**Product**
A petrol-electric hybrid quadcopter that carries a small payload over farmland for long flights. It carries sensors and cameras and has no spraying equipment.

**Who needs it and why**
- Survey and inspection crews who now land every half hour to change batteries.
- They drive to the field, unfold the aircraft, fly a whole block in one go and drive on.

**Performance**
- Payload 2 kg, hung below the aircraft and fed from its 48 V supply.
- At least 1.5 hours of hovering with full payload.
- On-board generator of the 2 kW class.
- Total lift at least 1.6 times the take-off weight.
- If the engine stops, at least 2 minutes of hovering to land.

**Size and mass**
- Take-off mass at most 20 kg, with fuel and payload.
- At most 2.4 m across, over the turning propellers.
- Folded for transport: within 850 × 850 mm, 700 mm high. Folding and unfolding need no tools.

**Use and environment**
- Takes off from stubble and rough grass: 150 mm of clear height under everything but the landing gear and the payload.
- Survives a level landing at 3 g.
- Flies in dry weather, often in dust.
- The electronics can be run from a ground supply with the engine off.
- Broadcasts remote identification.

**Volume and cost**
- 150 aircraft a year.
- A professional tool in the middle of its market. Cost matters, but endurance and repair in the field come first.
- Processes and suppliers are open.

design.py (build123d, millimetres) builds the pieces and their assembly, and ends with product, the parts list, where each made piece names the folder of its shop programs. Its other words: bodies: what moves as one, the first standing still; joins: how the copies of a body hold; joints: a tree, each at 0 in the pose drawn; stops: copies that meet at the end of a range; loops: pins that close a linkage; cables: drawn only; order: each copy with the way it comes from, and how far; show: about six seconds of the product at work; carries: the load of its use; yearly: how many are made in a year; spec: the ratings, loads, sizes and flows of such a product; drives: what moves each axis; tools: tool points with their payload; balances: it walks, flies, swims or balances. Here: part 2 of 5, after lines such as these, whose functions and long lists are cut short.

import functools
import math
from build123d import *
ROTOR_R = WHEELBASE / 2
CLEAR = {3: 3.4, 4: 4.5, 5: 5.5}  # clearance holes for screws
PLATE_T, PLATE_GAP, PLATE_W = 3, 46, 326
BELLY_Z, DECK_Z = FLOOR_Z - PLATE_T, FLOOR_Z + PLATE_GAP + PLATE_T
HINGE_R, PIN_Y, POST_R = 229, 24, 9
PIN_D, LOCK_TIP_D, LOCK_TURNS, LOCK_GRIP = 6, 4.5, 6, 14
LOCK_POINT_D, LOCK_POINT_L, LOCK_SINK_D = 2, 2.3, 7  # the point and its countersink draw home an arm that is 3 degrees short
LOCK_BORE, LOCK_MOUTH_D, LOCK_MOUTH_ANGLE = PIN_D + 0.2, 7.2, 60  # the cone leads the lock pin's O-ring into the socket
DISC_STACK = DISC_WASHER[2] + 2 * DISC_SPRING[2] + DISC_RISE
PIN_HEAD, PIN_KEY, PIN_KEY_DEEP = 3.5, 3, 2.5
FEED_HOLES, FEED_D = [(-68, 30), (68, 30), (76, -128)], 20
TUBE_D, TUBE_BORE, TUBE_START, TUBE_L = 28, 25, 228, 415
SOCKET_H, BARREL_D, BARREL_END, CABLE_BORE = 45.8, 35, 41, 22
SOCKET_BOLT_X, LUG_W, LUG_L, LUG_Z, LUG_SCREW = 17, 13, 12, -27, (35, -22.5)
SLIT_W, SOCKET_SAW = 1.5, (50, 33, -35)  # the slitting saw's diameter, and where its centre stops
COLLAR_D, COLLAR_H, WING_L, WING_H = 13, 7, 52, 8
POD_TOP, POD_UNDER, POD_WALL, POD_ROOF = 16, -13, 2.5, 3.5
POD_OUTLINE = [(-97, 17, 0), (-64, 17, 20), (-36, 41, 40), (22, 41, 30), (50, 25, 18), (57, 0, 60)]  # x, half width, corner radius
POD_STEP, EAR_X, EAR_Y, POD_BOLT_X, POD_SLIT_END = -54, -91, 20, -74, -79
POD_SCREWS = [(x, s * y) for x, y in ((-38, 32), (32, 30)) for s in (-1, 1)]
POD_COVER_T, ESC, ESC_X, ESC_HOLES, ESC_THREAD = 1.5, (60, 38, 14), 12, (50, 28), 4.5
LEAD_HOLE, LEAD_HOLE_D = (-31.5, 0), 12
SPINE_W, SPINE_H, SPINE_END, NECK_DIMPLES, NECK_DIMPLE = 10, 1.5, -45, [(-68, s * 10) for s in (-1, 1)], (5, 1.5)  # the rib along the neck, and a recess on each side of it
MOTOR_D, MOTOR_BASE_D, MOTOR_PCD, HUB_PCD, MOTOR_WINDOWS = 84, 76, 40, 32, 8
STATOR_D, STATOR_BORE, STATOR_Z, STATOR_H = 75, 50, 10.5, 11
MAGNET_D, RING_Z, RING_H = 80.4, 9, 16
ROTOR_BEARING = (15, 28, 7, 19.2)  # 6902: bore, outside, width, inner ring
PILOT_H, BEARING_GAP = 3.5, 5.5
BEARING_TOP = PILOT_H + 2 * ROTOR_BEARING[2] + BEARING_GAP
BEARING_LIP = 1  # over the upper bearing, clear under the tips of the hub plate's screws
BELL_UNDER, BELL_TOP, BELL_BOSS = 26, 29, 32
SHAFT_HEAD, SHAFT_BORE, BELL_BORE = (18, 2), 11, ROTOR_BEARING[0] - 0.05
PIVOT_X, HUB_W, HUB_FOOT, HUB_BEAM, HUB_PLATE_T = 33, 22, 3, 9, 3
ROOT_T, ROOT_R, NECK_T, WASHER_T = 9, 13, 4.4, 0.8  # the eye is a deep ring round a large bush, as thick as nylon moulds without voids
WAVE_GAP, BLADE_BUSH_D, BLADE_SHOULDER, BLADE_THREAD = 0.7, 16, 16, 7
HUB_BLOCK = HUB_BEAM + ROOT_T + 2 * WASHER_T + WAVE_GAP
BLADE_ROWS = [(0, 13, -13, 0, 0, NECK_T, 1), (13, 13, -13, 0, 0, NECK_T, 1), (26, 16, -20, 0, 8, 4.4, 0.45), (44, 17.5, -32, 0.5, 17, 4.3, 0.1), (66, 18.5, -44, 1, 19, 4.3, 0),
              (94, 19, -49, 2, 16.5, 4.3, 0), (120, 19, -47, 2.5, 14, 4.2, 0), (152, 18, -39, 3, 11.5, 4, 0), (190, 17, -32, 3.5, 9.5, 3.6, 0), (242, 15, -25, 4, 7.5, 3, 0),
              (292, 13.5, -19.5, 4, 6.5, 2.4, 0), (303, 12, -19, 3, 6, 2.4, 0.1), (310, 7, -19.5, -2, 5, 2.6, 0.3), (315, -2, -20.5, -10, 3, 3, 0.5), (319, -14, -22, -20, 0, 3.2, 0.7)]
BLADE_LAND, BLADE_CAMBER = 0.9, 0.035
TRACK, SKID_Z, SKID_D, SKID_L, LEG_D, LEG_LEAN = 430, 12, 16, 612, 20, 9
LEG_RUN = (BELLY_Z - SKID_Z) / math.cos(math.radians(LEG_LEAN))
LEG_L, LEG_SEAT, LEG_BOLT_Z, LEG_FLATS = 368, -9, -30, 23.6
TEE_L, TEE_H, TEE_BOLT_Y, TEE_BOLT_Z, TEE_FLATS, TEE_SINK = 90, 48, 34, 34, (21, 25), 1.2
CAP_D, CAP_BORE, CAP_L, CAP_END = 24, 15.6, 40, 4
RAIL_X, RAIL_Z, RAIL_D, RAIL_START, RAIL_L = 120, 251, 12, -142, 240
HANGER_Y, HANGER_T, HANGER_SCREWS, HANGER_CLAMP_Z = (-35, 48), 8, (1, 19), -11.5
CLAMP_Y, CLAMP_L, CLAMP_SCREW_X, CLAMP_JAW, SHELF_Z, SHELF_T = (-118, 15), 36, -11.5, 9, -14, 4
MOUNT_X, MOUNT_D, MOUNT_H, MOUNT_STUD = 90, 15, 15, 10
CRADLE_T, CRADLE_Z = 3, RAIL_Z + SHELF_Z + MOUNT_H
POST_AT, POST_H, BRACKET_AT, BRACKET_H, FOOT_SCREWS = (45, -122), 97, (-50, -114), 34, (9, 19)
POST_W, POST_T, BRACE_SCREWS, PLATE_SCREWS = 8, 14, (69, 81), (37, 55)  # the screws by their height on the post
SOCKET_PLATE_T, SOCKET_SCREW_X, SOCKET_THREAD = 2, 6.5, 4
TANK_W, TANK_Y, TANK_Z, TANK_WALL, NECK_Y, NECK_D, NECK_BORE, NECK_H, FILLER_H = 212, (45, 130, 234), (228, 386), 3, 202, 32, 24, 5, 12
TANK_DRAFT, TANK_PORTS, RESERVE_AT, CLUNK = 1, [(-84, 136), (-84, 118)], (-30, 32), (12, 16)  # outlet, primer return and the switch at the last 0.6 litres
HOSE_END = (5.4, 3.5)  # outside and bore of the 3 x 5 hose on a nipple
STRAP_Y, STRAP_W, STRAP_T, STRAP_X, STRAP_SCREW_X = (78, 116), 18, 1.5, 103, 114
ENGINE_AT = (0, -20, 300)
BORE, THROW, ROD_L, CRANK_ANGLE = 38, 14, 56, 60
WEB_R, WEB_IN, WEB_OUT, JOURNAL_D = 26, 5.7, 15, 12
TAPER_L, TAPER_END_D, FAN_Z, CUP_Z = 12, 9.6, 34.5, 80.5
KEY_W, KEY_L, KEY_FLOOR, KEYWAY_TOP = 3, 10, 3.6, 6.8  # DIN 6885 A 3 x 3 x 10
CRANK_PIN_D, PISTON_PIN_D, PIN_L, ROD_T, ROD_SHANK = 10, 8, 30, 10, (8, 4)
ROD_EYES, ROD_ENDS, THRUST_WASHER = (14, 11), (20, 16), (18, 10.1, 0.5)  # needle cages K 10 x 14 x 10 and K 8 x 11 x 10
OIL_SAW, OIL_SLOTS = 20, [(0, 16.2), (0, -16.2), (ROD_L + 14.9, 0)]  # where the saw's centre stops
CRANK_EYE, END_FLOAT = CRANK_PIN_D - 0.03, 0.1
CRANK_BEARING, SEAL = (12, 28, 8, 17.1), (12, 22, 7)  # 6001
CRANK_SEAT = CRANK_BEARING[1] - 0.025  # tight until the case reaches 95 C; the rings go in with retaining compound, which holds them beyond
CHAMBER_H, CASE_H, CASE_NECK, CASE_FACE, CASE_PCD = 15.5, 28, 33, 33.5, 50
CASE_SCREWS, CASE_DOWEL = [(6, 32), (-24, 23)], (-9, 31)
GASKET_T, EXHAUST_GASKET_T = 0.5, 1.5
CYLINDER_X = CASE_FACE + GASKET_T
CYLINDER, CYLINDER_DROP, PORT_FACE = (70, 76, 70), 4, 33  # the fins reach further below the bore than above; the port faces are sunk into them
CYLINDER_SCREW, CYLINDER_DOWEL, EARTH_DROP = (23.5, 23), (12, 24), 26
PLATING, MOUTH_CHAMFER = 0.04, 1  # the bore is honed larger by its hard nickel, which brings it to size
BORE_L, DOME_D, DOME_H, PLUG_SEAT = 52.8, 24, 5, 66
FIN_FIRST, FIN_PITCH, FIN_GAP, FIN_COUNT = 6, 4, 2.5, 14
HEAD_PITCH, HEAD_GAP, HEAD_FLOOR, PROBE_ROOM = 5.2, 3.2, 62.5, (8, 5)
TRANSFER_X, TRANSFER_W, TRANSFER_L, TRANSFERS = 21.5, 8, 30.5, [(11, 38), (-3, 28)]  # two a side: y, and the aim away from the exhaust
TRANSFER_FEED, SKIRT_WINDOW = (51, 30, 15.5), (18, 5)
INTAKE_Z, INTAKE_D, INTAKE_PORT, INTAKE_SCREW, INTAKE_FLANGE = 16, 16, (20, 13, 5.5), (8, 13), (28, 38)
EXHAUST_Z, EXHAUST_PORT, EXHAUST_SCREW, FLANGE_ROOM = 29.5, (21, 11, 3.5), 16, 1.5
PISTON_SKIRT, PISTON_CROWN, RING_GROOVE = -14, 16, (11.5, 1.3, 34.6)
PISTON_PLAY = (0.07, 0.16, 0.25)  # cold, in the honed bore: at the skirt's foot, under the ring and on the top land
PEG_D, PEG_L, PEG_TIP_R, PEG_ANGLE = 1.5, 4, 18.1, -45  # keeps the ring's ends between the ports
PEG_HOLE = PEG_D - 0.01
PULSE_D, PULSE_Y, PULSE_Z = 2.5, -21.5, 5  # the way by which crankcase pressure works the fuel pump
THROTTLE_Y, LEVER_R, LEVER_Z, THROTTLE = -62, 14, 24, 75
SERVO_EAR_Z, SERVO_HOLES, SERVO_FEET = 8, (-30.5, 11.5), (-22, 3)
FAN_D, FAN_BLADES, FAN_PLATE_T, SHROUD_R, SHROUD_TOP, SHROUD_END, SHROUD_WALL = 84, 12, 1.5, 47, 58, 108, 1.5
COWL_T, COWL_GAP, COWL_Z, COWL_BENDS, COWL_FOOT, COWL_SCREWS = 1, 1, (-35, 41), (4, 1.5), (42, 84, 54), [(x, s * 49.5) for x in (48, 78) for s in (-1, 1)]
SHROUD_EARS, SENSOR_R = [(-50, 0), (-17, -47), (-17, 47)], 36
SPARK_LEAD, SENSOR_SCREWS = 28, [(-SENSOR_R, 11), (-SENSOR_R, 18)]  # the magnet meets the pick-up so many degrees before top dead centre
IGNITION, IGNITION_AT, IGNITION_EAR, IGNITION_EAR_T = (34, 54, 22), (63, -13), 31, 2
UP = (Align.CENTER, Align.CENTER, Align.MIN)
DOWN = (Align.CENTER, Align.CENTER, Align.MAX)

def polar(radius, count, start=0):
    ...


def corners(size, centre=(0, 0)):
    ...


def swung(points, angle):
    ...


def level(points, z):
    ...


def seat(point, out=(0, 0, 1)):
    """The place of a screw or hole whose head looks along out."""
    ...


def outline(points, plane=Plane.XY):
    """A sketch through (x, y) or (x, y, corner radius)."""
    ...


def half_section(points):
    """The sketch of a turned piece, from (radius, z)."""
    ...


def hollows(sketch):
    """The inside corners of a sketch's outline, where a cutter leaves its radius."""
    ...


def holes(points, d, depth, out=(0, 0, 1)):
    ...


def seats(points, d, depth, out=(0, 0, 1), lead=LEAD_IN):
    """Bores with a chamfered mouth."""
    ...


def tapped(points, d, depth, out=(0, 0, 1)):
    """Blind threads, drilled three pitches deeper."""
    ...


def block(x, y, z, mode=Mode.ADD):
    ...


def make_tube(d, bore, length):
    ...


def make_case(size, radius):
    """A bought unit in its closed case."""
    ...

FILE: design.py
def make_leg():
    with BuildPart() as leg:
        add(make_tube(LEG_D, LEG_D - 3, LEG_L))
        holes([(0, LEG_D, LEG_L + LEG_BOLT_Z - LEG_SEAT)], 4.2, 2 * LEG_D, (0, 1, 0))
        holes([(LEG_D, 0, TEE_BOLT_Z - (LEG_RUN + LEG_SEAT - LEG_L))], 3.2, 2 * LEG_D, (1, 0, 0))
    return leg.part


def make_skid():
    with BuildPart() as skid:
        add(make_tube(SKID_D, SKID_D - 3, SKID_L))
        holes([(SKID_D, 0, SKID_L / 2 + s * TEE_BOLT_Y) for s in (-1, 1)], 3.2, 2 * SKID_D, (1, 0, 0))
    return skid.part


def make_tee():
    sleeve, upright = TEE_FLATS
    bolts = [(y, 0, sleeve) for y in (-TEE_BOLT_Y, TEE_BOLT_Y)] + [(0, TEE_BOLT_Z, upright)]
    with BuildPart() as tee:
        Cylinder(sleeve / 2 - 0.2, TEE_L, rotation=(90, 0, 0))
        with Locations((0, 0, 12)):
            Cylinder(upright / 2 - 0.2, TEE_H - 12, align=UP)
            Cone(sleeve / 2 - 0.6, upright / 2 - 0.2, 12, align=DOWN)
        extrude(outline([(-30, 8), (30, 8), (11, 30), (-11, 30)], Plane.YZ), 2, both=True)
        for y, z, across in bolts:
            with Locations((0, y, z)):
                Cylinder(3.8, across, rotation=(0, 90, 0))
        seats([(0, TEE_L / 2, 0)], SKID_D + 0.2, TEE_L, (0, 1, 0))
        seats([(0, 0, TEE_H)], LEG_D + 0.2, TEE_H - (LEG_RUN + LEG_SEAT - LEG_L))
        holes([(15, y, z) for y, z, _ in bolts], CLEAR[3], 30, (1, 0, 0))
        holes([(sleeve / 2, y, z) for y, z, _ in bolts[:2]], 6.3, TEE_SINK, (1, 0, 0))
    return tee.part


def skid_cap_profile():
    """The outside, from the closed end, with four ribs."""
    r = CAP_D / 2
    ribs = [p for z in (6, 15, 24, 33) for p in ((r - 1, z - 1.5), (r, z), (r, z + 4), (r - 1, z + 5.5))]
    return [(0, 0), (r - 4, 0), (r - 1, 3), *ribs, (r - 2, CAP_L), (0, CAP_L)]


def make_skid_cap():
    with BuildPart() as cap:
        revolve(half_section(skid_cap_profile()), Axis.Z)
        holes([(0, 0, CAP_L)], CAP_BORE, CAP_L - CAP_END)
    return cap.part


# ======== Arms; x runs out along the arm, z = 0 is the tube's axis
def make_arm_socket():
    top, r = SOCKET_H / 2, BARREL_D / 2
    with BuildPart() as socket:
        with BuildSketch():  # two posts, for the hinge pin and the lock
            SlotOverall(2 * (PIN_Y + POST_R), 2 * POST_R, rotation=90)
            with Locations((POST_R / 2, -PIN_Y - POST_R / 2)):
                Rectangle(POST_R, POST_R)
        extrude(amount=top, both=True)
        with BuildSketch(Plane.YZ.offset(POST_R)) as barrel:
            Circle(r)
            Rectangle(LUG_W, -LUG_Z, align=(Align.CENTER, Align.MAX))
            fillet(hollows(barrel), 5.5)
        extrude(amount=BARREL_END - POST_R)
        block((POST_R, BARREL_END - LUG_L), (-r, r), (LUG_Z, -r - 0.5), Mode.SUBTRACT)
        seats([(BARREL_END, 0, 0)], TUBE_D + 0.05, HINGE_R + BARREL_END - TUBE_START, (1, 0, 0))
        holes([(BARREL_END, 0, 0)], CABLE_BORE, BARREL_END + POST_R, (1, 0, 0))
        holes([(0, -PIN_Y, top)], 8, SOCKET_H)
        with Locations((0, PIN_Y, top)):
            CounterSinkHole(LOCK_BORE / 2, LOCK_MOUTH_D / 2, SOCKET_H - LOCK_GRIP, LOCK_MOUTH_ANGLE)
        holes([(0, PIN_Y, -top)], PIN_D, LOCK_GRIP, (0, 0, -1))
        for s in (-1, 1):
            holes([(0, -PIN_Y, s * top)], 12.5, 0.9, (0, 0, s))
            holes([(SOCKET_BOLT_X, s * r, 0)], 7, 1, (0, s, 0))
        holes([(SOCKET_BOLT_X, r, 0)], 3.2, BARREL_D, (0, 1, 0))
        x, z = LUG_SCREW
        holes([(x, r, z)], 6.5, r - LUG_W / 2 + 0.5, (0, 1, 0))
        holes([(x, r, z)], CLEAR[3], r, (0, 1, 0))
        holes([(x, 0, z)], 3, r, (0, 1, 0))
        with BuildSketch(Plane.XZ):  # the clamp's slit
            with Locations((SOCKET_SAW[1] + 20, SOCKET_SAW[2])):
                SlotCenterToCenter(40, SOCKET_SAW[0])
        extrude(amount=SLIT_W / 2, both=True, mode=Mode.SUBTRACT)
    return socket.part


def hinge_pin_profile():
    """Origin under the head. The shoulder guides the disc springs and ends short of the nut's washer; then M5."""
    r, grip = PIN_D / 2 - 0.02, PLATE_GAP + 2 * PLATE_T + DISC_STACK - 0.4
    return [(0, -grip - 10), (2, -grip - 10), (2.5, -grip - 9.5), (2.5, -grip - 1.5), (1.9, -grip - 1.5), (1.9, -grip), (r - 0.3, -grip), (r, 0.3 - grip), (r, 0), (5.5, 0), (5.5, 1.2), (4.5, 2.6), (3, PIN_HEAD), (0, PIN_HEAD)]


def make_hinge_pin():
    with BuildPart() as pin:
        revolve(half_section(hinge_pin_profile()), Axis.Z)
        with BuildSketch(Plane.XY.offset(PIN_HEAD)):
            RegularPolygon(PIN_KEY / 2, 6, major_radius=False)
        extrude(amount=-PIN_KEY_DEEP, mode=Mode.SUBTRACT)
        holes([(0, 0, PIN_HEAD)], PIN_KEY, PIN_HEAD)
    return pin.part


LOCK_END = BELLY_Z - DECK_Z - LOCK_POINT_L
LOCK_THREAD = (LOCK_END + 6, LOCK_END + 22)


def lock_pin_profile():
    """Origin under the collar. The tip enters the lower plate, the M6 thread runs in the socket, its undercut holds the O-ring, the knurled end takes the wing."""
    r, tip, (low, high) = PIN_D / 2, LOCK_TIP_D / 2, LOCK_THREAD
    return [(0, LOCK_END), (LOCK_POINT_D / 2, LOCK_END), (tip, LOCK_END + LOCK_POINT_L), (tip, low - 0.3), (r, low + 0.4), (r, high), (2.3, high), (2.3, high + 2), (r, high + 2), (r, 0),
            (COLLAR_D / 2, 0), (COLLAR_D / 2, COLLAR_H - 1.5), (COLLAR_D / 2 - 1.5, COLLAR_H), (r + 0.02, COLLAR_H), (r + 0.02, COLLAR_H + WING_H - 2.3), (r - 0.3, COLLAR_H + WING_H - 2), (0, COLLAR_H + WING_H - 2)]


def make_lock_pin():
    with BuildPart() as pin:
        revolve(half_section(lock_pin_profile()), Axis.Z)
    return pin.part


def make_lock_wing():
    with BuildPart() as wing:
        with BuildSketch() as plan:
            SlotOverall(WING_L, 7)
            Circle(5.5)
            fillet(hollows(plan), 12)
        extrude(amount=WING_H)
        chamfer(wing.edges().group_by(Axis.Z)[-1], 0.8)
        holes([(0, 0, 0)], PIN_D, WING_H - 1.2, (0, 0, -1))
    return wing.part


def make_arm_tube():
    with BuildPart() as tube:
        add(make_tube(TUBE_D, TUBE_BORE, TUBE_L))
        holes([(0, TUBE_D, HINGE_R + SOCKET_BOLT_X - TUBE_START)], 3.2, 2 * TUBE_D, (0, 1, 0))
        holes([(TUBE_D, 0, ROTOR_R + POD_BOLT_X - TUBE_START)], 3.2, 2 * TUBE_D, (1, 0, 0))
    return tube.part


@functools.cache
def pod_plan():
    return outline([(x, -y, r) for x, y, r in POD_OUTLINE[:-1]] + POD_OUTLINE[::-1])


def make_motor_mount():
    neck = POD_OUTLINE[0][0]
    with BuildSketch() as room:
        offset(pod_plan(), -POD_WALL)
        with Locations((POD_STEP + POD_WALL, 0)):
            Rectangle(60, 100, align=(Align.MAX, Align.CENTER), mode=Mode.SUBTRACT)
        with Locations(*POD_SCREWS):
            Circle(4.5, mode=Mode.SUBTRACT)
        offset(amount=-5.5)
        offset(amount=5.5)
    with BuildPart() as mount:
        with BuildSketch() as plan:
            add(pod_plan())
            with Locations((EAR_X, 0)):
                RectangleRounded(2 * (EAR_X - neck), 2 * EAR_Y + 12, 3)
            fillet(hollows(plan), 5.5)
        extrude(amount=POD_TOP, both=True)
        chamfer(mount.edges().group_by(Axis.Z)[-1], 1)
        extrude(outline([(neck + 4, -SPINE_W / 2, 2), (SPINE_END, -SPINE_W / 2, 4), (SPINE_END, SPINE_W / 2, 4), (neck + 4, SPINE_W / 2, 2)], Plane.XY.offset(POD_TOP)), SPINE_H, dir=(0, 0, 1))
        block((POD_STEP, 60), (-45, 45), (-POD_TOP, POD_UNDER), Mode.SUBTRACT)
        with Locations((0, 0, POD_TOP)):  # the pilot, which also keeps the bearings in the motor
            Cylinder(ROTOR_BEARING[1] / 2 - 0.03, PILOT_H, align=UP)
        holes([(0, 0, POD_TOP + PILOT_H)], 24.5, 10)
        extrude(room.sketch.moved(Pos(0, 0, POD_UNDER)), POD_TOP - POD_ROOF - POD_UNDER, dir=(0, 0, 1), mode=Mode.SUBTRACT)
        seats([(neck, 0, 0)], TUBE_D + 0.05, TUBE_START + TUBE_L - ROTOR_R - neck, (-1, 0, 0))
        holes([(neck, 0, 0)], CABLE_BORE, POD_STEP + 6 - neck, (-1, 0, 0))
        holes(level(polar(MOTOR_PCD / 2, 4, 45), POD_TOP), CLEAR[4], POD_ROOF)
        holes([(*LEAD_HOLE, POD_TOP)], LEAD_HOLE_D, POD_ROOF)
        holes([(POD_BOLT_X, 0, POD_TOP + SPINE_H)], 3.2, 2 * POD_TOP + SPINE_H)
        holes(level(NECK_DIMPLES, POD_TOP), *NECK_DIMPLE)
        holes([(EAR_X, s * EAR_Y, POD_TOP) for s in (-1, 1)], CLEAR[3], POD_TOP)
        holes([(EAR_X, s * EAR_Y, 0) for s in (-1, 1)], 3, POD_TOP)
        block((neck, POD_SLIT_END), (-30, 30), (-SLIT_W / 2, SLIT_W / 2), Mode.SUBTRACT)
        tapped(level(POD_SCREWS, POD_UNDER), 3, 8, (0, 0, -1))
    return mount.part


def make_pod_cover():
    with BuildPart() as cover:
        with BuildSketch():
            add(pod_plan())
            with Locations((POD_STEP + 0.5, 0)):
                Rectangle(60, 100, align=(Align.MAX, Align.CENTER), mode=Mode.SUBTRACT)
        extrude(amount=POD_COVER_T, dir=(0, 0, 1))
        holes(level(POD_SCREWS + corners(ESC_HOLES, (ESC_X, 0)), POD_COVER_T), CLEAR[3], POD_COVER_T)
    return cover.part


def make_speed_controller():
    """Screwed to the cover on heat paste: the pod, in the rotor's wash, is its heat sink."""
    with BuildPart() as controller:
        add(make_case(ESC, 4))
        holes(level(corners(ESC_HOLES), 0), 3, ESC_THREAD, (0, 0, -1))
    return controller.part


# ======== Rotor motors; z = 0 is the mount's top
def window_ring(inner, outer, spoke, corner):
    """Eight windows between spokes."""
    with BuildSketch() as windows:
        Circle(outer)
        Circle(inner, mode=Mode.SUBTRACT)
        with PolarLocations(outer / 2, MOTOR_WINDOWS, 180 / MOTOR_WINDOWS):
            Rectangle(outer + 2, spoke, mode=Mode.SUBTRACT)
        fillet(windows.vertices(), corner)
    return windows.sketch


def motor_base_profile():
    bore, r, seat_r = ROTOR_BEARING[1] / 2, MOTOR_BASE_D / 2, STATOR_BORE / 2 - 0.02
    return [(bore + 0.4, 0), (r - 0.5, 0), (r, 0.5), (r, 6), (seat_r + 1.5, 6), (seat_r + 1.5, STATOR_Z), (seat_r, STATOR_Z), (seat_r, BEARING_TOP - 2), (seat_r - 0.5, BEARING_TOP - 1.5),
            (bore + 3, BEARING_TOP - 1.5), (bore + 3, BEARING_TOP + BEARING_LIP), (bore - 2, BEARING_TOP + BEARING_LIP), (bore - 2, BEARING_TOP), (bore, BEARING_TOP), (bore, 0.4)]


def make_motor_base():
    with BuildPart() as base:
        revolve(half_section(motor_base_profile()), Axis.Z)
        extrude(window_ring(27.5, 35.5, 5, 2.8), 6, mode=Mode.SUBTRACT)
        tapped(level(polar(MOTOR_PCD / 2, 4, 45), 0), 4, 9, (0, 0, -1))
        holes(level(polar(MOTOR_PCD / 2 + 0.5, 4), 0), 6, BEARING_TOP - 1.5, (0, 0, -1))  # air ways
    return base.part


def bell_profile():
    r, spigot, bore, top = MOTOR_D / 2, MAGNET_D / 2 - 0.02, BELL_BORE / 2, RING_Z + RING_H
    return [(bore + 0.3, BEARING_TOP), (spigot - 0.3, BEARING_TOP), (spigot, BEARING_TOP + 0.3), (spigot, top), (r, top), (r, BELL_TOP - 1), (r - 1, BELL_TOP),
            (21.5, BELL_TOP), (20, BELL_BOSS), (bore + 0.3, BELL_BOSS), (bore, BELL_BOSS - 0.3), (bore, BEARING_TOP + 0.3)]


def make_motor_bell():
    with BuildPart() as bell:
        revolve(half_section(bell_profile()), Axis.Z)
        with BuildSketch(Plane.XY.offset(BEARING_TOP)):  # room for the windings
            Circle(38.6)
            Circle(9.4, mode=Mode.SUBTRACT)
        extrude(amount=BELL_UNDER - BEARING_TOP, mode=Mode.SUBTRACT)
        extrude(window_ring(23, 38, 5, 2.8), BELL_BOSS, mode=Mode.SUBTRACT)
        holes(level(polar(HUB_PCD / 2, 4), BELL_BOSS), 3, BELL_BOSS - BELL_UNDER)
    return bell.part


def flux_ring_profile():
    r, bore = MOTOR_D / 2, MAGNET_D / 2
    return [(bore, 0), (r - 0.3, 0), (r, 0.3), (r, RING_H), (bore, RING_H)]


def make_flux_ring():
    with BuildPart() as ring:
        revolve(half_section(flux_ring_profile()), Axis.Z)
    return ring.part


def motor_shaft_profile():
    r, (head, high), groove = ROTOR_BEARING[0] / 2, SHAFT_HEAD, 7.15  # DIN 471 groove for 15
    return [(SHAFT_BORE / 2, 0.8), (r - 0.4, 0.8), (r, 1.2), (r, PILOT_H - 1.1), (groove, PILOT_H - 1.1), (groove, PILOT_H), (r, PILOT_H), (r, BELL_BOSS),
            (head / 2 - 0.02, BELL_BOSS), (head / 2 - 0.02, BELL_BOSS + high - 0.4), (head / 2 - 0.4, BELL_BOSS + high), (SHAFT_BORE / 2, BELL_BOSS + high)]


def make_motor_shaft():
    with BuildPart() as shaft:
        revolve(half_section(motor_shaft_profile()), Axis.Z)
    return shaft.part


def spacer_profile(bore, d):
    return [(bore / 2, 0), (d / 2, 0), (d / 2, BEARING_GAP), (bore / 2, BEARING_GAP)]


INNER_SPACER, OUTER_SPACER = spacer_profile(ROTOR_BEARING[0] + 0.1, 18.5), spacer_profile(24.5, ROTOR_BEARING[1] - 0.1)


def make_inner_spacer():
    with BuildPart() as spacer:
        revolve(half_section(INNER_SPACER), Axis.Z)
    return spacer.part


def make_outer_spacer():
    with BuildPart() as spacer:
        revolve(half_section(OUTER_SPACER), Axis.Z)
    return spacer.part


def make_stator_stack(d, bore, high, slots):
    with BuildPart() as stack:
        with BuildSketch():
            Circle(d / 2)
            Circle(bore / 2, mode=Mode.SUBTRACT)
            with PolarLocations(d / 2, slots, 180 / slots):
                Rectangle(3, 1.4, mode=Mode.SUBTRACT)
        extrude(amount=high)
    return stack.part


def make_stator_coils(outer, inner, high, head, slots):
    """The coils' heads, above and below the stack."""
    wide = 2 * inner * math.tan(math.pi / slots) - 0.5
    with BuildPart() as coils:
        for z, way in ((high, 1), (0, -1)):
            with BuildSketch(Plane.YZ.offset(inner), mode=Mode.PRIVATE) as turn:
                with BuildLine():
                    EllipticalCenterArc((0, z), wide / 2, head, start_angle=90 - 90 * way, arc_size=180)
                    Line((-wide / 2, z), (wide / 2, z))
                make_face()
            coil = extrude(turn.sketch, outer - inner, dir=(1, 0, 0), mode=Mode.PRIVATE)
            with PolarLocations(0, slots):
                add(coil)
    return coils.part


def make_magnets(d, bore, high, poles):
    with BuildPart() as magnets:
        with BuildSketch():
            Circle(d / 2)
            Circle(bore / 2, mode=Mode.SUBTRACT)
            with PolarLocations(bore / 2, poles):
                Rectangle((d - bore) * 0.8, 0.8, mode=Mode.SUBTRACT)
        extrude(amount=high)
    return magnets.part


# ======== Propellers
HUB_SCREWS = polar(HUB_PCD / 2, 4)


def make_prop_hub():
    with BuildPart() as hub:
        with BuildSketch() as foot:
            Circle(20)
            Rectangle(2 * PIVOT_X, HUB_W)
            fillet(hollows(foot), 5.5)
        extrude(amount=HUB_FOOT)
        with BuildSketch():
            SlotCenterToCenter(2 * PIVOT_X, HUB_W)
        extrude(amount=HUB_BEAM)
        with BuildSketch():
            SlotOverall(2 * (PIVOT_X - ROOT_R - 0.5), 13)
        extrude(amount=HUB_BLOCK)
        holes([(0, 0, 0)], SHAFT_HEAD[0] + 0.02, SHAFT_HEAD[1] + 0.3, (0, 0, -1))
        holes(level(HUB_SCREWS, HUB_BLOCK), CLEAR[3], HUB_BLOCK)
        holes([(x, 0, HUB_BLOCK) for x in (-5.5, 5.5)], 8, HUB_BLOCK)
        holes([(s * PIVOT_X, 0, HUB_BEAM) for s in (-1, 1)], 5, HUB_BEAM)
        holes([(s * PIVOT_X, 0, HUB_BLOCK + HUB_PLATE_T) for s in (-1, 1)], 6.1, BLADE_SHOULDER)  # the bolt's shoulder seats here
    return hub.part


def make_hub_plate():
    with BuildPart() as plate:
        with BuildSketch() as plan:
            Rectangle(2 * PIVOT_X, 15)
            with Locations((-PIVOT_X, 0), (PIVOT_X, 0)):
                Circle(HUB_W / 2)
            fillet(hollows(plan), 10)
        extrude(amount=HUB_PLATE_T)
        holes(level(HUB_SCREWS[::2], HUB_PLATE_T), CLEAR[3], HUB_PLATE_T)
        holes([(x, 0, HUB_PLATE_T) for x in (-5.5, 5.5)], 8, HUB_PLATE_T)
        holes([(s * PIVOT_X, 0, HUB_PLATE_T) for s in (-1, 1)], 6.1, HUB_PLATE_T)
    return plate.part


def make_blade_washer():
    return make_tube(HUB_W - 2, 6.3, WASHER_T)


BLADE_BUSH = [(3.05, -ROOT_T / 2), (BLADE_BUSH_D / 2, -ROOT_T / 2), (BLADE_BUSH_D / 2, ROOT_T / 2), (3.05, ROOT_T / 2)]


def make_blade_bush():
    """Knurled and moulded in. It stands proud of the nylon, so that the washers bear on metal."""
    with BuildPart() as bush:
        revolve(half_section(BLADE_BUSH), Axis.Z)
    return bush.part


def blade_rows():
    """BLADE_ROWS at closer steps, on curves that never overshoot them."""
    rows = BLADE_ROWS[1:]
    rates = [[(v - u) / (b[0] - a[0]) for u, v in zip(a, b)] for a, b in zip(rows, rows[1:])]
    slopes = [[1] + [0] * 6, *([2 * p * q / (p + q) if p * q > 0 else 0 for p, q in zip(a, b)] for a, b in zip(rates, rates[1:])), rates[-1]]
    out = []
    for k, (a, b) in enumerate(zip(rows, rows[1:])):
        h = b[0] - a[0]
        parts = max(round(h / 14), 2)
        for t in (i / parts for i in range(parts)):
            out.append([(1 + 2 * t) * (1 - t) ** 2 * u + t * (1 - t) ** 2 * h * p + t * t * (3 - 2 * t) * v + t * t * (t - 1) * h * q for u, v, p, q in zip(a, b, slopes[k], slopes[k + 1])])
    return out + [list(rows[-1])]


def blade_line(row, side, hand):
    """Points from the leading to the trailing edge: the upper face (side 1), the lower (-1) or the camber line (0)."""
    x, lead, trail, rise, pitch, thick, full = row
    points = []
    for u in (0, 0.04, 0.12, 0.25, 0.42, 0.6, 0.78, 0.91, 1):
        y = lead + (trail - lead) * u
        foil = 2.55 * (math.sqrt(u + 0.01) - 0.1) * (1 - u) / 0.83
        half = (BLADE_LAND + (thick - BLADE_LAND) * (foil + (1 - foil) * full * (0.35 if u in (0, 1) else 0.75 if u < 0.1 or u > 0.9 else 1))) / 2
        camber = 4 * BLADE_CAMBER * (lead - trail) * u * (1 - u) * (1 - full)
        points.append(Vector(x, hand * y, rise + y * math.tan(math.radians(pitch)) + camber + side * half))
    return points


def blade_curve(points):
    return Edge.make_spline(points, parameters=[0, 0.04, 0.12, 0.25, 0.42, 0.6, 0.78, 0.91, 1])


def blade_section(row, hand):
    upper, lower = blade_line(row, 1, hand), blade_line(row, -1, hand)
    return Face(Wire([blade_curve(upper), Edge.make_line(upper[-1], lower[-1]), blade_curve(lower), Edge.make_line(lower[0], upper[0])]))


@functools.cache
def blade_body(hand):
    start = BLADE_ROWS[1]
    with BuildPart() as blade:
        loft([blade_section(row, hand) for row in blade_rows()])
        with BuildSketch():
            Circle(ROOT_R)
            add(outline([(0, 0.3 - ROOT_R), (start[0] + 1, start[2] + 0.6), (start[0] + 1, start[1] - 0.6), (0, ROOT_R - 0.3)]))
        extrude(amount=NECK_T / 2, both=True, taper=3)
        eye = [(ROOT_R - 0.3, NECK_T / 2), (ROOT_R - 0.8, NECK_T / 2 + 0.6), (ROOT_R - 0.9, ROOT_T / 2 - 0.2), (0, ROOT_T / 2 - 0.2)]
        revolve(half_section([(r, -z) for r, z in eye[::-1]] + eye), Axis.Z)
        holes([(0, 0, ROOT_T / 2)], BLADE_BUSH_D, ROOT_T)
    return blade.part


def make_blade_ccw():
    return blade_body(1)


def make_blade_cw():
    with BuildPart() as blade:
        add(mirror(blade_body(1), Plane.XZ, mode=Mode.PRIVATE))
    return blade.part


# ======== Rails and cradle. Hangers and clamps are drawn lying: x outward from the rail, y up, z along the rail
HANGER_TOP = BELLY_Z - RAIL_Z


def make_hanger():
    with BuildPart() as hanger:
        extrude(outline([(-8, -16, 3), (8, -16, 3), (21, 18, 20), (21, HANGER_TOP - 24, 12), (HANGER_SCREWS[1] + 5, HANGER_TOP - 15, 6), (HANGER_SCREWS[1] + 5, HANGER_TOP),
                         (HANGER_SCREWS[0] - 5, HANGER_TOP), (HANGER_SCREWS[0] - 5, HANGER_TOP - 14, 4), (8, HANGER_TOP - 26, 12), (8, 19, 8), (-8, 8, 8)]), HANGER_T, dir=(0, 0, 1))
        seats([(0, 0, HANGER_T)], RAIL_D + 0.03, HANGER_T)
        tapped([(x, HANGER_TOP, HANGER_T / 2) for x in HANGER_SCREWS], 4, 9, (0, 1, 0))
        holes([(-8, HANGER_CLAMP_Z, HANGER_T / 2)], CLEAR[3], 8, (-1, 0, 0))
        holes([(0, HANGER_CLAMP_Z, HANGER_T / 2)], 3, 12, (-1, 0, 0))
        block((-SLIT_W / 2, SLIT_W / 2), (-16, 0), (0, HANGER_T), Mode.SUBTRACT)
    return hanger.part


def make_rail_clamp():
    shelf = MOUNT_X - RAIL_X
    with BuildPart() as clamp:
        extrude(outline([(9, SHELF_Z - SHELF_T, 8), (9, CLAMP_JAW, 8.5), (CLAMP_SCREW_X - 5, CLAMP_JAW, 2), (CLAMP_SCREW_X - 5, SHELF_Z), (shelf - 8, SHELF_Z, 1), (shelf - 8, SHELF_Z - SHELF_T, 1)]), CLAMP_L, dir=(0, 0, 1))
        seats([(0, 0, CLAMP_L)], RAIL_D + 0.03, CLAMP_L)
        holes([(CLAMP_SCREW_X, CLAMP_JAW, CLAMP_L / 2)], CLEAR[4], CLAMP_JAW, (0, 1, 0))
        holes([(CLAMP_SCREW_X, 0, CLAMP_L / 2)], 4, SHELF_T - SHELF_Z, (0, 1, 0))
        holes([(shelf, SHELF_Z, CLAMP_L / 2)], CLEAR[4], SHELF_T, (0, 1, 0))
        block((CLAMP_SCREW_X - 5, 0), (-SLIT_W / 2, SLIT_W / 2), (0, CLAMP_L), Mode.SUBTRACT)
    return clamp.part


def make_wing_screw():
    with BuildPart() as screw:
        Cylinder(2, 18, align=DOWN)
        Cylinder(4, 10, align=UP)
        extrude(outline([(-4, 4), (4, 4), (14, 8, 2), (14, 15, 3), (0, 11, 6), (-14, 15, 3), (-14, 8, 2)], Plane.XZ), 2.2, both=True)
    return screw.part


def rail_plug_profile():
    r, spigot = RAIL_D / 2 - 0.2, RAIL_D / 2 - 1.05
    return [(0, -10), (spigot - 0.4, -10), (spigot, -9.6), (spigot, 0), (r, 0), (r, 1.5), (r - 1, 3), (r - 3, 4), (0, 4)]


def make_rail_plug():
    with BuildPart() as plug:
        revolve(half_section(rail_plug_profile()), Axis.Z)
    return plug.part


MOUNTS = [(s * MOUNT_X, y) for s in (1, -1) for y in CLAMP_Y]
ENGINE_SCREWS = polar(CASE_PCD / 2, 2, 55) + polar(CASE_PCD / 2, 2, 125)
POST_SCREWS = [(POST_AT[0] + x, POST_AT[1]) for x in FOOT_SCREWS] + [(BRACKET_AT[0] - x, BRACKET_AT[1]) for x in FOOT_SCREWS]
SERVO_SCREWS = [(THROTTLE_Y, ENGINE_AT[1] - x) for x in SERVO_FEET]
PHASE_HOLE = (33, 10)  # the generator's leads rise from its coils through a grommet
COWL_HOLES = [(ENGINE_AT[0] + x, ENGINE_AT[1] + y) for x, y in swung(COWL_SCREWS, -90)]
IGNITION_SCREWS = [(IGNITION_AT[0], IGNITION_AT[1] + s * IGNITION_EAR) for s in (-1, 1)]


def make_cradle():
    near, far = CLAMP_Y
    side = [(MOUNT_X + 10, near - 13, 8), (MOUNT_X + 10, near + 16, 8), (56, near + 22, 14), (56, -54, 8), (80, -50, 6), (80, far - 11, 4), (MOUNT_X + 10, far - 10, 8), (MOUNT_X + 10, far + 11, 8)]
    with BuildPart() as cradle:
        extrude(outline(side + [(-x, y, r) for x, y, r in side[::-1]]), CRADLE_T, dir=(0, 0, 1))
        holes([(*ENGINE_AT[:2], CRADLE_T)], 40.4, CRADLE_T)
        holes([(ENGINE_AT[0] + x, ENGINE_AT[1] + y, CRADLE_T) for x, y in swung(ENGINE_SCREWS, -90)] + level(MOUNTS, CRADLE_T), CLEAR[4], CRADLE_T)
        holes(level(POST_SCREWS + SERVO_SCREWS + COWL_HOLES + IGNITION_SCREWS, CRADLE_T), CLEAR[3], CRADLE_T)
        holes([(*PHASE_HOLE, CRADLE_T)], FEED_D, CRADLE_T)
        with BuildSketch():  # cooling air leaves here
            with Locations((0, -82)):
                RectangleRounded(64, 46, 8)
        extrude(amount=CRADLE_T, mode=Mode.SUBTRACT)
    return cradle.part


def make_shroud_post():
    """Steadies the shroud, and carries the exhaust's brace and the power socket."""
    with BuildPart() as post:
        extrude(outline([(0, 0), (FOOT_SCREWS[1] + 5, 0), (FOOT_SCREWS[1] + 5, 9, 1), (POST_W, 9, 5), (POST_W, POST_H, 2), (0, POST_H, 2)]), POST_T, dir=(0, 0, 1))
        tapped([(x, 0, POST_T / 2) for x in FOOT_SCREWS], 3, 6, (0, -1, 0))
        holes([(POST_W, POST_H - 6, POST_T / 2)], CLEAR[3], POST_W, (1, 0, 0))
        holes([(POST_W / 2, y, POST_T) for y in BRACE_SCREWS], 4, POST_T)
        tapped([(POST_W / 2, y, POST_T) for y in PLATE_SCREWS], 3, 7)
    return post.part


def make_socket_plate():
    """x and y as on the post."""
    x, y = SOCKET_AT[1] - POST_AT[0], sum(PLATE_SCREWS) / 2
    with BuildPart() as plate:
        extrude(outline([(x - 11, y - 14, 3), (POST_W, y - 14, 3), (POST_W, y + 14, 3), (x - 11, y + 14, 3)]), SOCKET_PLATE_T, dir=(0, 0, 1))
        holes(level([(POST_W / 2, high) for high in PLATE_SCREWS] + [(x + s * SOCKET_SCREW_X, y) for s in (-1, 1)], SOCKET_PLATE_T), CLEAR[3], SOCKET_PLATE_T)
    return plate.part


def make_probe_bracket():
    with BuildPart() as bracket:
        extrude(outline([(-9, 0), (FOOT_SCREWS[1] + 5, 0), (FOOT_SCREWS[1] + 5, 5, 1), (5, 5, 3.2), (5, BRACKET_H, 5), (-9, BRACKET_H - 6, 5)]), 10, dir=(0, 0, 1))
        holes([(x, 0, 5) for x in FOOT_SCREWS], 3, 9, (0, -1, 0))
        holes([(5, BRACKET_H - 12, 5)], 5.1, 14, (1, 0, 0))
    return bracket.part


def tank_solid(inset=0):
    """x across, with draft from the parting in the middle; the straps lie in grooves."""
    (near, knee, far), (low, top) = TANK_Y, (0, TANK_Z[1] - TANK_Z[0])
    with BuildPart() as tank:
        with BuildSketch(Plane.YZ):
            add(outline([(near, low), (knee, low), (far, top - 36), (far, top), (near, top)]))
            offset(amount=-inset, kind=Kind.INTERSECTION)
        extrude(amount=TANK_W / 2 - inset, both=True, taper=TANK_DRAFT)
        fillet([e for e in tank.edges() if abs(e.center().X) > 1], 14 - inset)
        with Locations((0, NECK_Y, top - 10)):
            Cylinder(NECK_D / 2 - inset, NECK_H + 10 - inset, align=UP)
        fillet([e for e in tank.edges() if abs(math.hypot(e.position_at(0.4).X, e.position_at(0.4).Y - NECK_Y) - NECK_D / 2 + inset) < 0.01 and e.bounding_box().max.Z < top + 1], 1.5 + inset)
        for y in STRAP_Y:
            for s in (-1, 1):
                half, floor = STRAP_W / 2 + 0.5 + inset / 5, STRAP_X - inset
                extrude(outline([(s * floor, y - half), (s * (floor + 3.2), y - half - 8), (s * (floor + 3.2), y + half + 8), (s * floor, y + half)]), top + 1, dir=(0, 0, 1), mode=Mode.SUBTRACT)
    return tank.part


def make_tank():
    outside, inside = tank_solid(), tank_solid(TANK_WALL)
    with BuildPart() as tank:
        add(outside)
        add(inside, mode=Mode.SUBTRACT)
        holes([(0, NECK_Y, TANK_Z[1] - TANK_Z[0] + NECK_H)], NECK_BORE, 6)
        holes([(x, TANK_Y[0] - 1, z) for x, z in (*TANK_PORTS, RESERVE_AT)], 8, 8, (0, -1, 0))
    return tank.part


def make_filler_neck():
    with BuildPart() as neck:
        revolve(half_section([(10, -3), (NECK_BORE / 2, -3), (NECK_BORE / 2, 0), (NECK_D / 2, 0), (NECK_D / 2, FILLER_H), (NECK_BORE / 2 + 1, FILLER_H), (10, 2)]), Axis.Z)
    return neck.part


def make_tank_cap():
    with BuildPart() as cap:
        revolve(half_section([(NECK_D / 2, 1 - FILLER_H), (NECK_D / 2 + 2.5, 1 - FILLER_H), (NECK_D / 2 + 2.5, 2.5, 1.5), (4, 2.5), (4, 3), (0.5, 3), (0.5, 0), (NECK_D / 2, 0)]), Axis.Z)
    return cap.part


def make_tank_fitting():
    with BuildPart() as fitting:
        revolve(half_section([(1.2, -13), (1.8, -13), (2.2, -7), (3.8, -7), (4.9, -3.6), (4.3, -3.6), (4.3, 0), (6, 0), (6, 3), (1.8, 3), (1.8, 10), (2.2, 10), (1.8, 13), (1.2, 13)]), Axis.Z)
    return fitting.part


def make_level_sensor():
    with BuildPart() as sensor:
        revolve(half_section([(0, -10), (3, -7), (3.8, -7), (4.9, -3.6), (4.3, -3.6), (4.3, 0), (6, 0), (6, 3), (4, 3), (4, 8), (0, 8)]), Axis.Z)
    return sensor.part


def make_hose_end():
    """The end of a fuel hose, stretched over its nipple."""
    return make_tube(*HOSE_END, NIPPLE_L)


def make_hose_clip():
    """A spring band with its two ears."""
    grip = HOSE_END[0] - 0.2
    with BuildPart() as clip:
        add(make_tube(grip + 1.2, grip, 4))
        with PolarLocations(grip / 2 + 1.8, 2, -25, 100):
            Box(3, 0.6, 4, align=UP)
        block((0, grip), (-0.3, 0.3), (0, 4), Mode.SUBTRACT)
    return clip.part


def make_clunk():
    """The weighted felt filter that follows the fuel."""
    d, long = CLUNK
    with BuildPart() as clunk:
        revolve(half_section([(0, 0), (d / 2, 0, 1), (d / 2, long - 6, 1), (1.8, long - 6), (1.8, long), (1.2, long), (1.2, 2), (0, 2)]), Axis.Z)
    return clunk.part


STRAP_DROP, STRAP_BEND, STRAP_EAR = BELLY_Z - TANK_Z[0], 3, STRAP_SCREW_X + 7


def make_tank_strap():
    t, r, x = STRAP_T, STRAP_BEND, STRAP_X
    inner = [(STRAP_EAR, STRAP_DROP), (x, STRAP_DROP, r + t), (x, 0, r)]
    outer = [(x + t, -t, r + t), (x + t, STRAP_DROP - t, r), (STRAP_EAR, STRAP_DROP - t)]
    flipped = lambda points: [(-p[0], *p[1:]) for p in points[::-1]]
    with BuildPart() as strap:
        extrude(outline(inner + flipped(inner) + flipped(outer) + outer, Plane.XZ), STRAP_W / 2, both=True)
        holes([(s * STRAP_SCREW_X, 0, STRAP_DROP) for s in (-1, 1)], CLEAR[4], t)
    return strap.part

# ======== Engine
def make_crankcase():
    """One half, with its joint face on z = 0; the other is the same piece turned over."""
    side = [(CASE_FACE, 29, 1), (17, 29, 6), (10, 37.5, 5), (-13, 37.5, 6), (-29.5, 27.5, 6)]
    with BuildPart() as case:
        extrude(outline(side + [(-32, 0, 60)] + [(x, -y, r) for x, y, r in side[::-1]]), CASE_H, dir=(0, 0, 1))
        Cylinder(17.98, CASE_NECK, align=UP)
        Cylinder(WEB_R + 1, CHAMBER_H, align=UP, mode=Mode.SUBTRACT)
        seats([(0, 0, CHAMBER_H)], CRANK_SEAT, CRANK_BEARING[2], (0, 0, -1))
        Cylinder(9.5, CASE_NECK, align=UP, mode=Mode.SUBTRACT)
        seats([(0, 0, CASE_NECK)], SEAL[1], SEAL[2] + 0.5)
        holes([(CASE_FACE, 0, 0)], BORE + 1, TRANSFER_FEED[2], (1, 0, 0))
        with BuildSketch(Plane.YZ.offset(CASE_FACE)):  # leads the charge round the piston to the transfers
            RectangleRounded(TRANSFER_FEED[1], TRANSFER_FEED[0], TRANSFER_W / 2)
        extrude(amount=-TRANSFER_FEED[2], mode=Mode.SUBTRACT)
        holes([(CASE_FACE, CYLINDER_DOWEL[1], CYLINDER_DOWEL[0])], 3, 6.5, (1, 0, 0))
        holes([(x, y, CASE_H) for x, y in CASE_SCREWS], CLEAR[4], CASE_H)
        holes([(x, y, CASE_H) for x, y in CASE_SCREWS], 8, 8)
        tapped([(x, -y, 0) for x, y in CASE_SCREWS], 4, 12, (0, 0, -1))
        holes([(CASE_DOWEL[0], s * CASE_DOWEL[1], 0) for s in (-1, 1)], 3, 6, (0, 0, -1))
        tapped(level(ENGINE_SCREWS, CASE_H), 4, 8)
        tapped([(CASE_FACE, s * CYLINDER_SCREW[1], CYLINDER_SCREW[0]) for s in (-1, 1)], 4, 11, (1, 0, 0))
    return case.part


def fin_core(k):
    """What stays of the cylinder's section between two fins: the barrel, the transfer passages, and the pads of the ports."""
    z = FIN_FIRST + k * FIN_PITCH
    low = -62 if z < INTAKE_Z + 12 else -23
    high = 62 if EXHAUST_Z - 12.5 - FIN_GAP < z < EXHAUST_Z + 12.5 else 23
    wide, radius = (57, 10) if z < TRANSFER_L + 2.5 else (46, 22.9)
    return (wide, high - low, radius, (high + low) / 2)


def transfer_ways():
    """Four open channels, aimed at the wall opposite the exhaust, up which the charge loops."""
    with BuildSketch() as ways:
        for y, aim in TRANSFERS:
            for s in (-1, 1):
                with Locations(Pos(s * TRANSFER_X, y) * Rot(0, 0, s * aim) * Pos(-s * 6, 0)):
                    SlotCenterToCenter(12, TRANSFER_W)
    return ways.sketch


def exhaust_outline(more=0):
    with BuildSketch() as flange:
        add(outline([(30, 0, 7), (0, 16.5, 14), (-30, 0, 7), (0, -16.5, 14)]))
        if more:
            offset(amount=more)
    return flange.sketch


CYLINDER_DOWELS = [(-s * CYLINDER_DOWEL[0], s * CYLINDER_DOWEL[1]) for s in (1, -1)]
PROBE_AT = (ENGINE_AT[1] - BRACKET_AT[1], CRADLE_Z + CRADLE_T + BRACKET_H - 12 - ENGINE_AT[2])  # the engine's x and z


def make_cylinder(stock=0):
    """z runs up the bore from the base; y to the exhaust port; the cooling air runs along x. Stock is what the bore keeps for honing."""
    wide, deep, high = CYLINDER
    screws = corners([2 * v for v in CYLINDER_SCREW])
    with BuildPart() as cylinder:
        with BuildSketch(), Locations((CYLINDER_DROP, 0)):
            RectangleRounded(wide, deep, 7)
        extrude(amount=high)
        for k in range(FIN_COUNT):
            w, d, r, y = fin_core(k)
            with BuildSketch(Plane.XY.offset(FIN_FIRST + k * FIN_PITCH)):
                Rectangle(140, 140)
                with Locations((0, y)):
                    RectangleRounded(w, d, r, mode=Mode.SUBTRACT)
            extrude(amount=FIN_GAP, mode=Mode.SUBTRACT)
        for k in range(-6, 7):  # fins on the head, shallower where they cross the plug's seat
            block((-wide, wide), (k * HEAD_PITCH - HEAD_GAP / 2, k * HEAD_PITCH + HEAD_GAP / 2), (PLUG_SEAT if abs(k) < 3 else HEAD_FLOOR, high), Mode.SUBTRACT)
        for s in (-1, 1):
            block((-wide, wide), (s * (7 * HEAD_PITCH - HEAD_GAP / 2), s * deep), (HEAD_FLOOR, high), Mode.SUBTRACT)
        holes([(0, 0, high)], 22, high - PLUG_SEAT)
        holes([(0, 0, high)], 10, high - BORE_L)
        seats([(0, 0, 0)], BORE + 2 * (PLATING - stock), BORE_L, (0, 0, -1), MOUTH_CHAMFER)
        holes([(0, 0, 0)], DOME_D, BORE_L + DOME_H, (0, 0, -1))
        extrude(transfer_ways(), TRANSFER_L, dir=(0, 0, 1), mode=Mode.SUBTRACT)
        holes(level(screws, high), 8, high - FIN_FIRST)
        holes(level(screws, FIN_FIRST), CLEAR[4], FIN_FIRST)
        holes(level(CYLINDER_DOWELS, 0), 3, 4.6, (0, 0, -1))
        with BuildSketch(Plane.XZ.offset(PORT_FACE)), Locations((0, INTAKE_Z - 5)):
            RectangleRounded(INTAKE_FLANGE[1] + 2 * FLANGE_ROOM, INTAKE_FLANGE[0] + 2 * FLANGE_ROOM + 10, 7)
        extrude(amount=deep / 2, mode=Mode.SUBTRACT)
        with BuildSketch(Plane.XZ), Locations((0, INTAKE_Z)):
            RectangleRounded(*INTAKE_PORT)
        extrude(amount=PORT_FACE, mode=Mode.SUBTRACT)
        holes([(0, -PORT_FACE, PULSE_Z)], PULSE_D, PORT_FACE + PULSE_Y + 0.5, (0, -1, 0))
        holes([(0, PULSE_Y, 0)], PULSE_D, PULSE_Z + 0.5, (0, 0, -1))
        tapped([(s * INTAKE_SCREW[1], -PORT_FACE, INTAKE_Z + s * INTAKE_SCREW[0]) for s in (-1, 1)], 4, 10.5, (0, -1, 0))
        holes([(-PROBE_AT[1], -deep / 2, PROBE_AT[0] - CYLINDER_X)], *PROBE_ROOM, (0, -1, 0))  # the probe's tip lies among the fins
        with BuildSketch(Plane.XZ.offset(-PORT_FACE)), Locations((0, EXHAUST_Z)):
            add(exhaust_outline(FLANGE_ROOM))
        extrude(amount=deep / 2, dir=(0, 1, 0), mode=Mode.SUBTRACT)
        with BuildSketch(Plane.XZ), Locations((0, EXHAUST_Z)):
            RectangleRounded(*EXHAUST_PORT)
        extrude(amount=-PORT_FACE, mode=Mode.SUBTRACT)
        tapped([(s * EXHAUST_SCREW, PORT_FACE, EXHAUST_Z) for s in (-1, 1)], 5, 12.8, (0, 1, 0))
        tapped([(EARTH_DROP, deep / 2, FIN_FIRST / 2)], 3, 6.5, (0, 1, 0))
    return cylinder.part


def make_base_gasket():
    with BuildPart() as gasket:
        with BuildSketch():
            RectangleRounded(2 * CASE_H + 3, 58, 4)
            Circle(BORE / 2 + 0.5, mode=Mode.SUBTRACT)
            RectangleRounded(*TRANSFER_FEED[:2], TRANSFER_W / 2, mode=Mode.SUBTRACT)
            with Locations(*CYLINDER_DOWELS):
                Circle(1.6, mode=Mode.SUBTRACT)
            with Locations((0, PULSE_Y + 2)):  # leads the pulse in from the crankcase
                SlotCenterToCenter(4, 4, rotation=90, mode=Mode.SUBTRACT)
            with Locations(*corners([2 * v for v in CYLINDER_SCREW])):
                Circle(CLEAR[4] / 2, mode=Mode.SUBTRACT)
        extrude(amount=GASKET_T)
    return gasket.part


def piston_profile():
    """It narrows toward the crown, which runs hottest."""
    (foot, neck, land), (z, wide, root) = [(BORE - play) / 2 for play in PISTON_PLAY], RING_GROOVE
    return [(17, PISTON_SKIRT), (foot - 0.3, PISTON_SKIRT), (foot, PISTON_SKIRT + 0.6), (foot, -6), (neck, z), (root / 2, z), (root / 2, z + wide), (land, z + wide),
            (land, PISTON_CROWN - 0.4), (land - 0.4, PISTON_CROWN), (0, PISTON_CROWN), (0, -7), (17, -7)]


CLIP_X, CLIP_W, CLIP_D = PIN_L / 2 + 0.1, 0.9, PISTON_PIN_D + 0.8
PEG_WAY, PEG_MOUTH = (*polar(1, 1, PEG_ANGLE)[0], 0), (*polar(BORE / 2, 1, PEG_ANGLE)[0], RING_GROOVE[0] + RING_GROOVE[1] / 2)


def make_piston():
    """Origin on the pin, which runs along x."""
    with BuildPart() as piston:
        revolve(half_section(piston_profile()), Axis.Z)
        with BuildSketch(Plane.XY.offset(PISTON_SKIRT)):
            SlotOverall(30, ROD_T + 0.6, rotation=90)
        extrude(amount=10.5 - PISTON_SKIRT, mode=Mode.SUBTRACT)
        block((-BORE, BORE), (-SKIRT_WINDOW[0] / 2, SKIRT_WINDOW[0] / 2), (PISTON_SKIRT, PISTON_SKIRT + SKIRT_WINDOW[1]), Mode.SUBTRACT)  # clears the transfers' mouths
        holes([(BORE / 2, 0, 0)], PISTON_PIN_D, BORE, (1, 0, 0))
        for s in (-1, 1):
            holes([(s * (CLIP_X + CLIP_W), 0, 0)], CLIP_D, CLIP_W, (s, 0, 0))
        holes([PEG_MOUTH], PEG_HOLE, BORE / 2 - PEG_TIP_R + PEG_L, PEG_WAY)
    return piston.part


def make_open_ring(d, bore, high, gap):
    with BuildPart() as ring:
        add(make_tube(d, bore, high))
        block((0, d), (-gap / 2, gap / 2), (0, high), Mode.SUBTRACT)
    return ring.part


def make_piston_ring():
    """Its ends are notched for the peg."""
    with BuildPart() as ring:
        add(make_open_ring(BORE - 0.02, RING_GROOVE[2] + 0.3, RING_GROOVE[1] - 0.1, 0.3))
        block((0, PEG_TIP_R + 0.2), (-PEG_D / 2 - 0.15, PEG_D / 2 + 0.15), (0, RING_GROOVE[1]), Mode.SUBTRACT)
    return ring.part


def pin_profile(d, bore):
    return [(bore / 2, 0), (d / 2 - 0.4, 0), (d / 2, 0.6), (d / 2, PIN_L - 0.6), (d / 2 - 0.4, PIN_L), (bore / 2, PIN_L)]


CRANK_PIN, PISTON_PIN = pin_profile(CRANK_PIN_D, 0), pin_profile(PISTON_PIN_D - 0.004, 4.5)  # the piston pin is ground to h5


def make_crank_pin():
    with BuildPart() as pin:
        revolve(half_section(CRANK_PIN), Axis.Z)
    return pin.part


def make_piston_pin():
    with BuildPart() as pin:
        revolve(half_section(PISTON_PIN), Axis.Z)
    return pin.part


def make_con_rod(stock=0):
    """The needles run in its hardened eyes, and slots let the oil mist in; stock is what the eyes keep for grinding."""
    eyes = list(zip((0, ROD_L), ROD_ENDS, ROD_EYES))
    with BuildPart() as rod:
        with BuildSketch() as plan:
            for x, outside, _ in eyes:
                with Locations((x, 0)):
                    Circle(outside / 2)
            with Locations((ROD_L / 2, 0)):
                Rectangle(ROD_L, ROD_SHANK[0])
            fillet(hollows(plan), 12)
        extrude(amount=ROD_SHANK[1] / 2, both=True)
        for x, outside, bore in eyes:
            with Locations(*[seat((x, 0, s * ROD_SHANK[1] / 2), (0, 0, s)) for s in (-1, 1)]):
                Cylinder(outside / 2, (ROD_T - ROD_SHANK[1]) / 2, align=UP)
            holes([(x, 0, ROD_T / 2)], bore - 2 * stock, ROD_T)
        with Locations(*OIL_SLOTS):
            Cylinder(OIL_SAW / 2, SLIT_W, mode=Mode.SUBTRACT)
    return rod.part


def crank_profile(taper_z):
    """Web, journal, 1 in 5 taper and M8 end; z from the middle of the engine."""
    r, end, shoulder = JOURNAL_D / 2, taper_z + TAPER_L - 0.5, CHAMBER_H - END_FLOAT / 2
    tip = r - (r - TAPER_END_D / 2) * (TAPER_L - 0.5) / TAPER_L
    return [(0, WEB_IN), (WEB_R, WEB_IN), (WEB_R, WEB_OUT - 0.5), (WEB_R - 0.5, WEB_OUT), (8, WEB_OUT), (8, shoulder), (r, shoulder), (r, taper_z), (tip, end),
            (3.1, end), (3.1, end + 2), (4, end + 2), (4, end + 10.7), (3.2, end + 11.5), (0, end + 11.5)]


def key_seat(taper_z):
    return Plane((KEY_FLOOR, 0, taper_z + (TAPER_L - 0.5) / 2), x_dir=(0, 0, 1), z_dir=(1, 0, 0))


def keyway():
    block((0, KEYWAY_TOP), (-KEY_W / 2, KEY_W / 2), (0, TAPER_L), Mode.SUBTRACT)


def crank_half(taper_z):
    with BuildPart() as crank:
        revolve(half_section(crank_profile(taper_z)), Axis.Z)
        for s in (-1, 1):  # cut away beside the pin, which leaves the counterweight
            extrude(outline([(-2, s * 30), (1, s * 12, 8), (30, s * 8), (30, s * 30)], Plane.XY.offset(WEB_IN)), WEB_OUT - WEB_IN, dir=(0, 0, 1), mode=Mode.SUBTRACT)
        holes([(THROW, 0, WEB_OUT)], CRANK_EYE, WEB_OUT - WEB_IN)
        with BuildSketch(key_seat(taper_z)):
            SlotOverall(KEY_L, KEY_W)
        extrude(amount=KEY_W, mode=Mode.SUBTRACT)
    return crank.part


def make_fan_crank():
    return crank_half(FAN_Z)


def make_generator_crank():
    return crank_half(CUP_Z)


MAGNET_AT = polar(SENSOR_R, 1, 180 + SPARK_LEAD)[0]


def fan_profile():
    return [(JOURNAL_D / 2, 0), (FAN_D / 2, 0), (FAN_D / 2, 19), (21, 19), (21, TAPER_L), (TAPER_END_D / 2, TAPER_L)]


def make_fan():
    with BuildPart() as fan:
        revolve(half_section(fan_profile()), Axis.Z)
        with BuildSketch(Plane.XY.offset(3)):
            Circle(FAN_D)
            Circle(11, mode=Mode.SUBTRACT)
            with PolarLocations(21, FAN_BLADES):
                Rectangle(FAN_D, 2.2, align=(Align.MIN, Align.CENTER), mode=Mode.SUBTRACT)
        extrude(amount=20, mode=Mode.SUBTRACT)
        holes([(*MAGNET_AT, 0)], 4.1, 2, (0, 0, -1))  # the timing magnet
        keyway()
    return fan.part
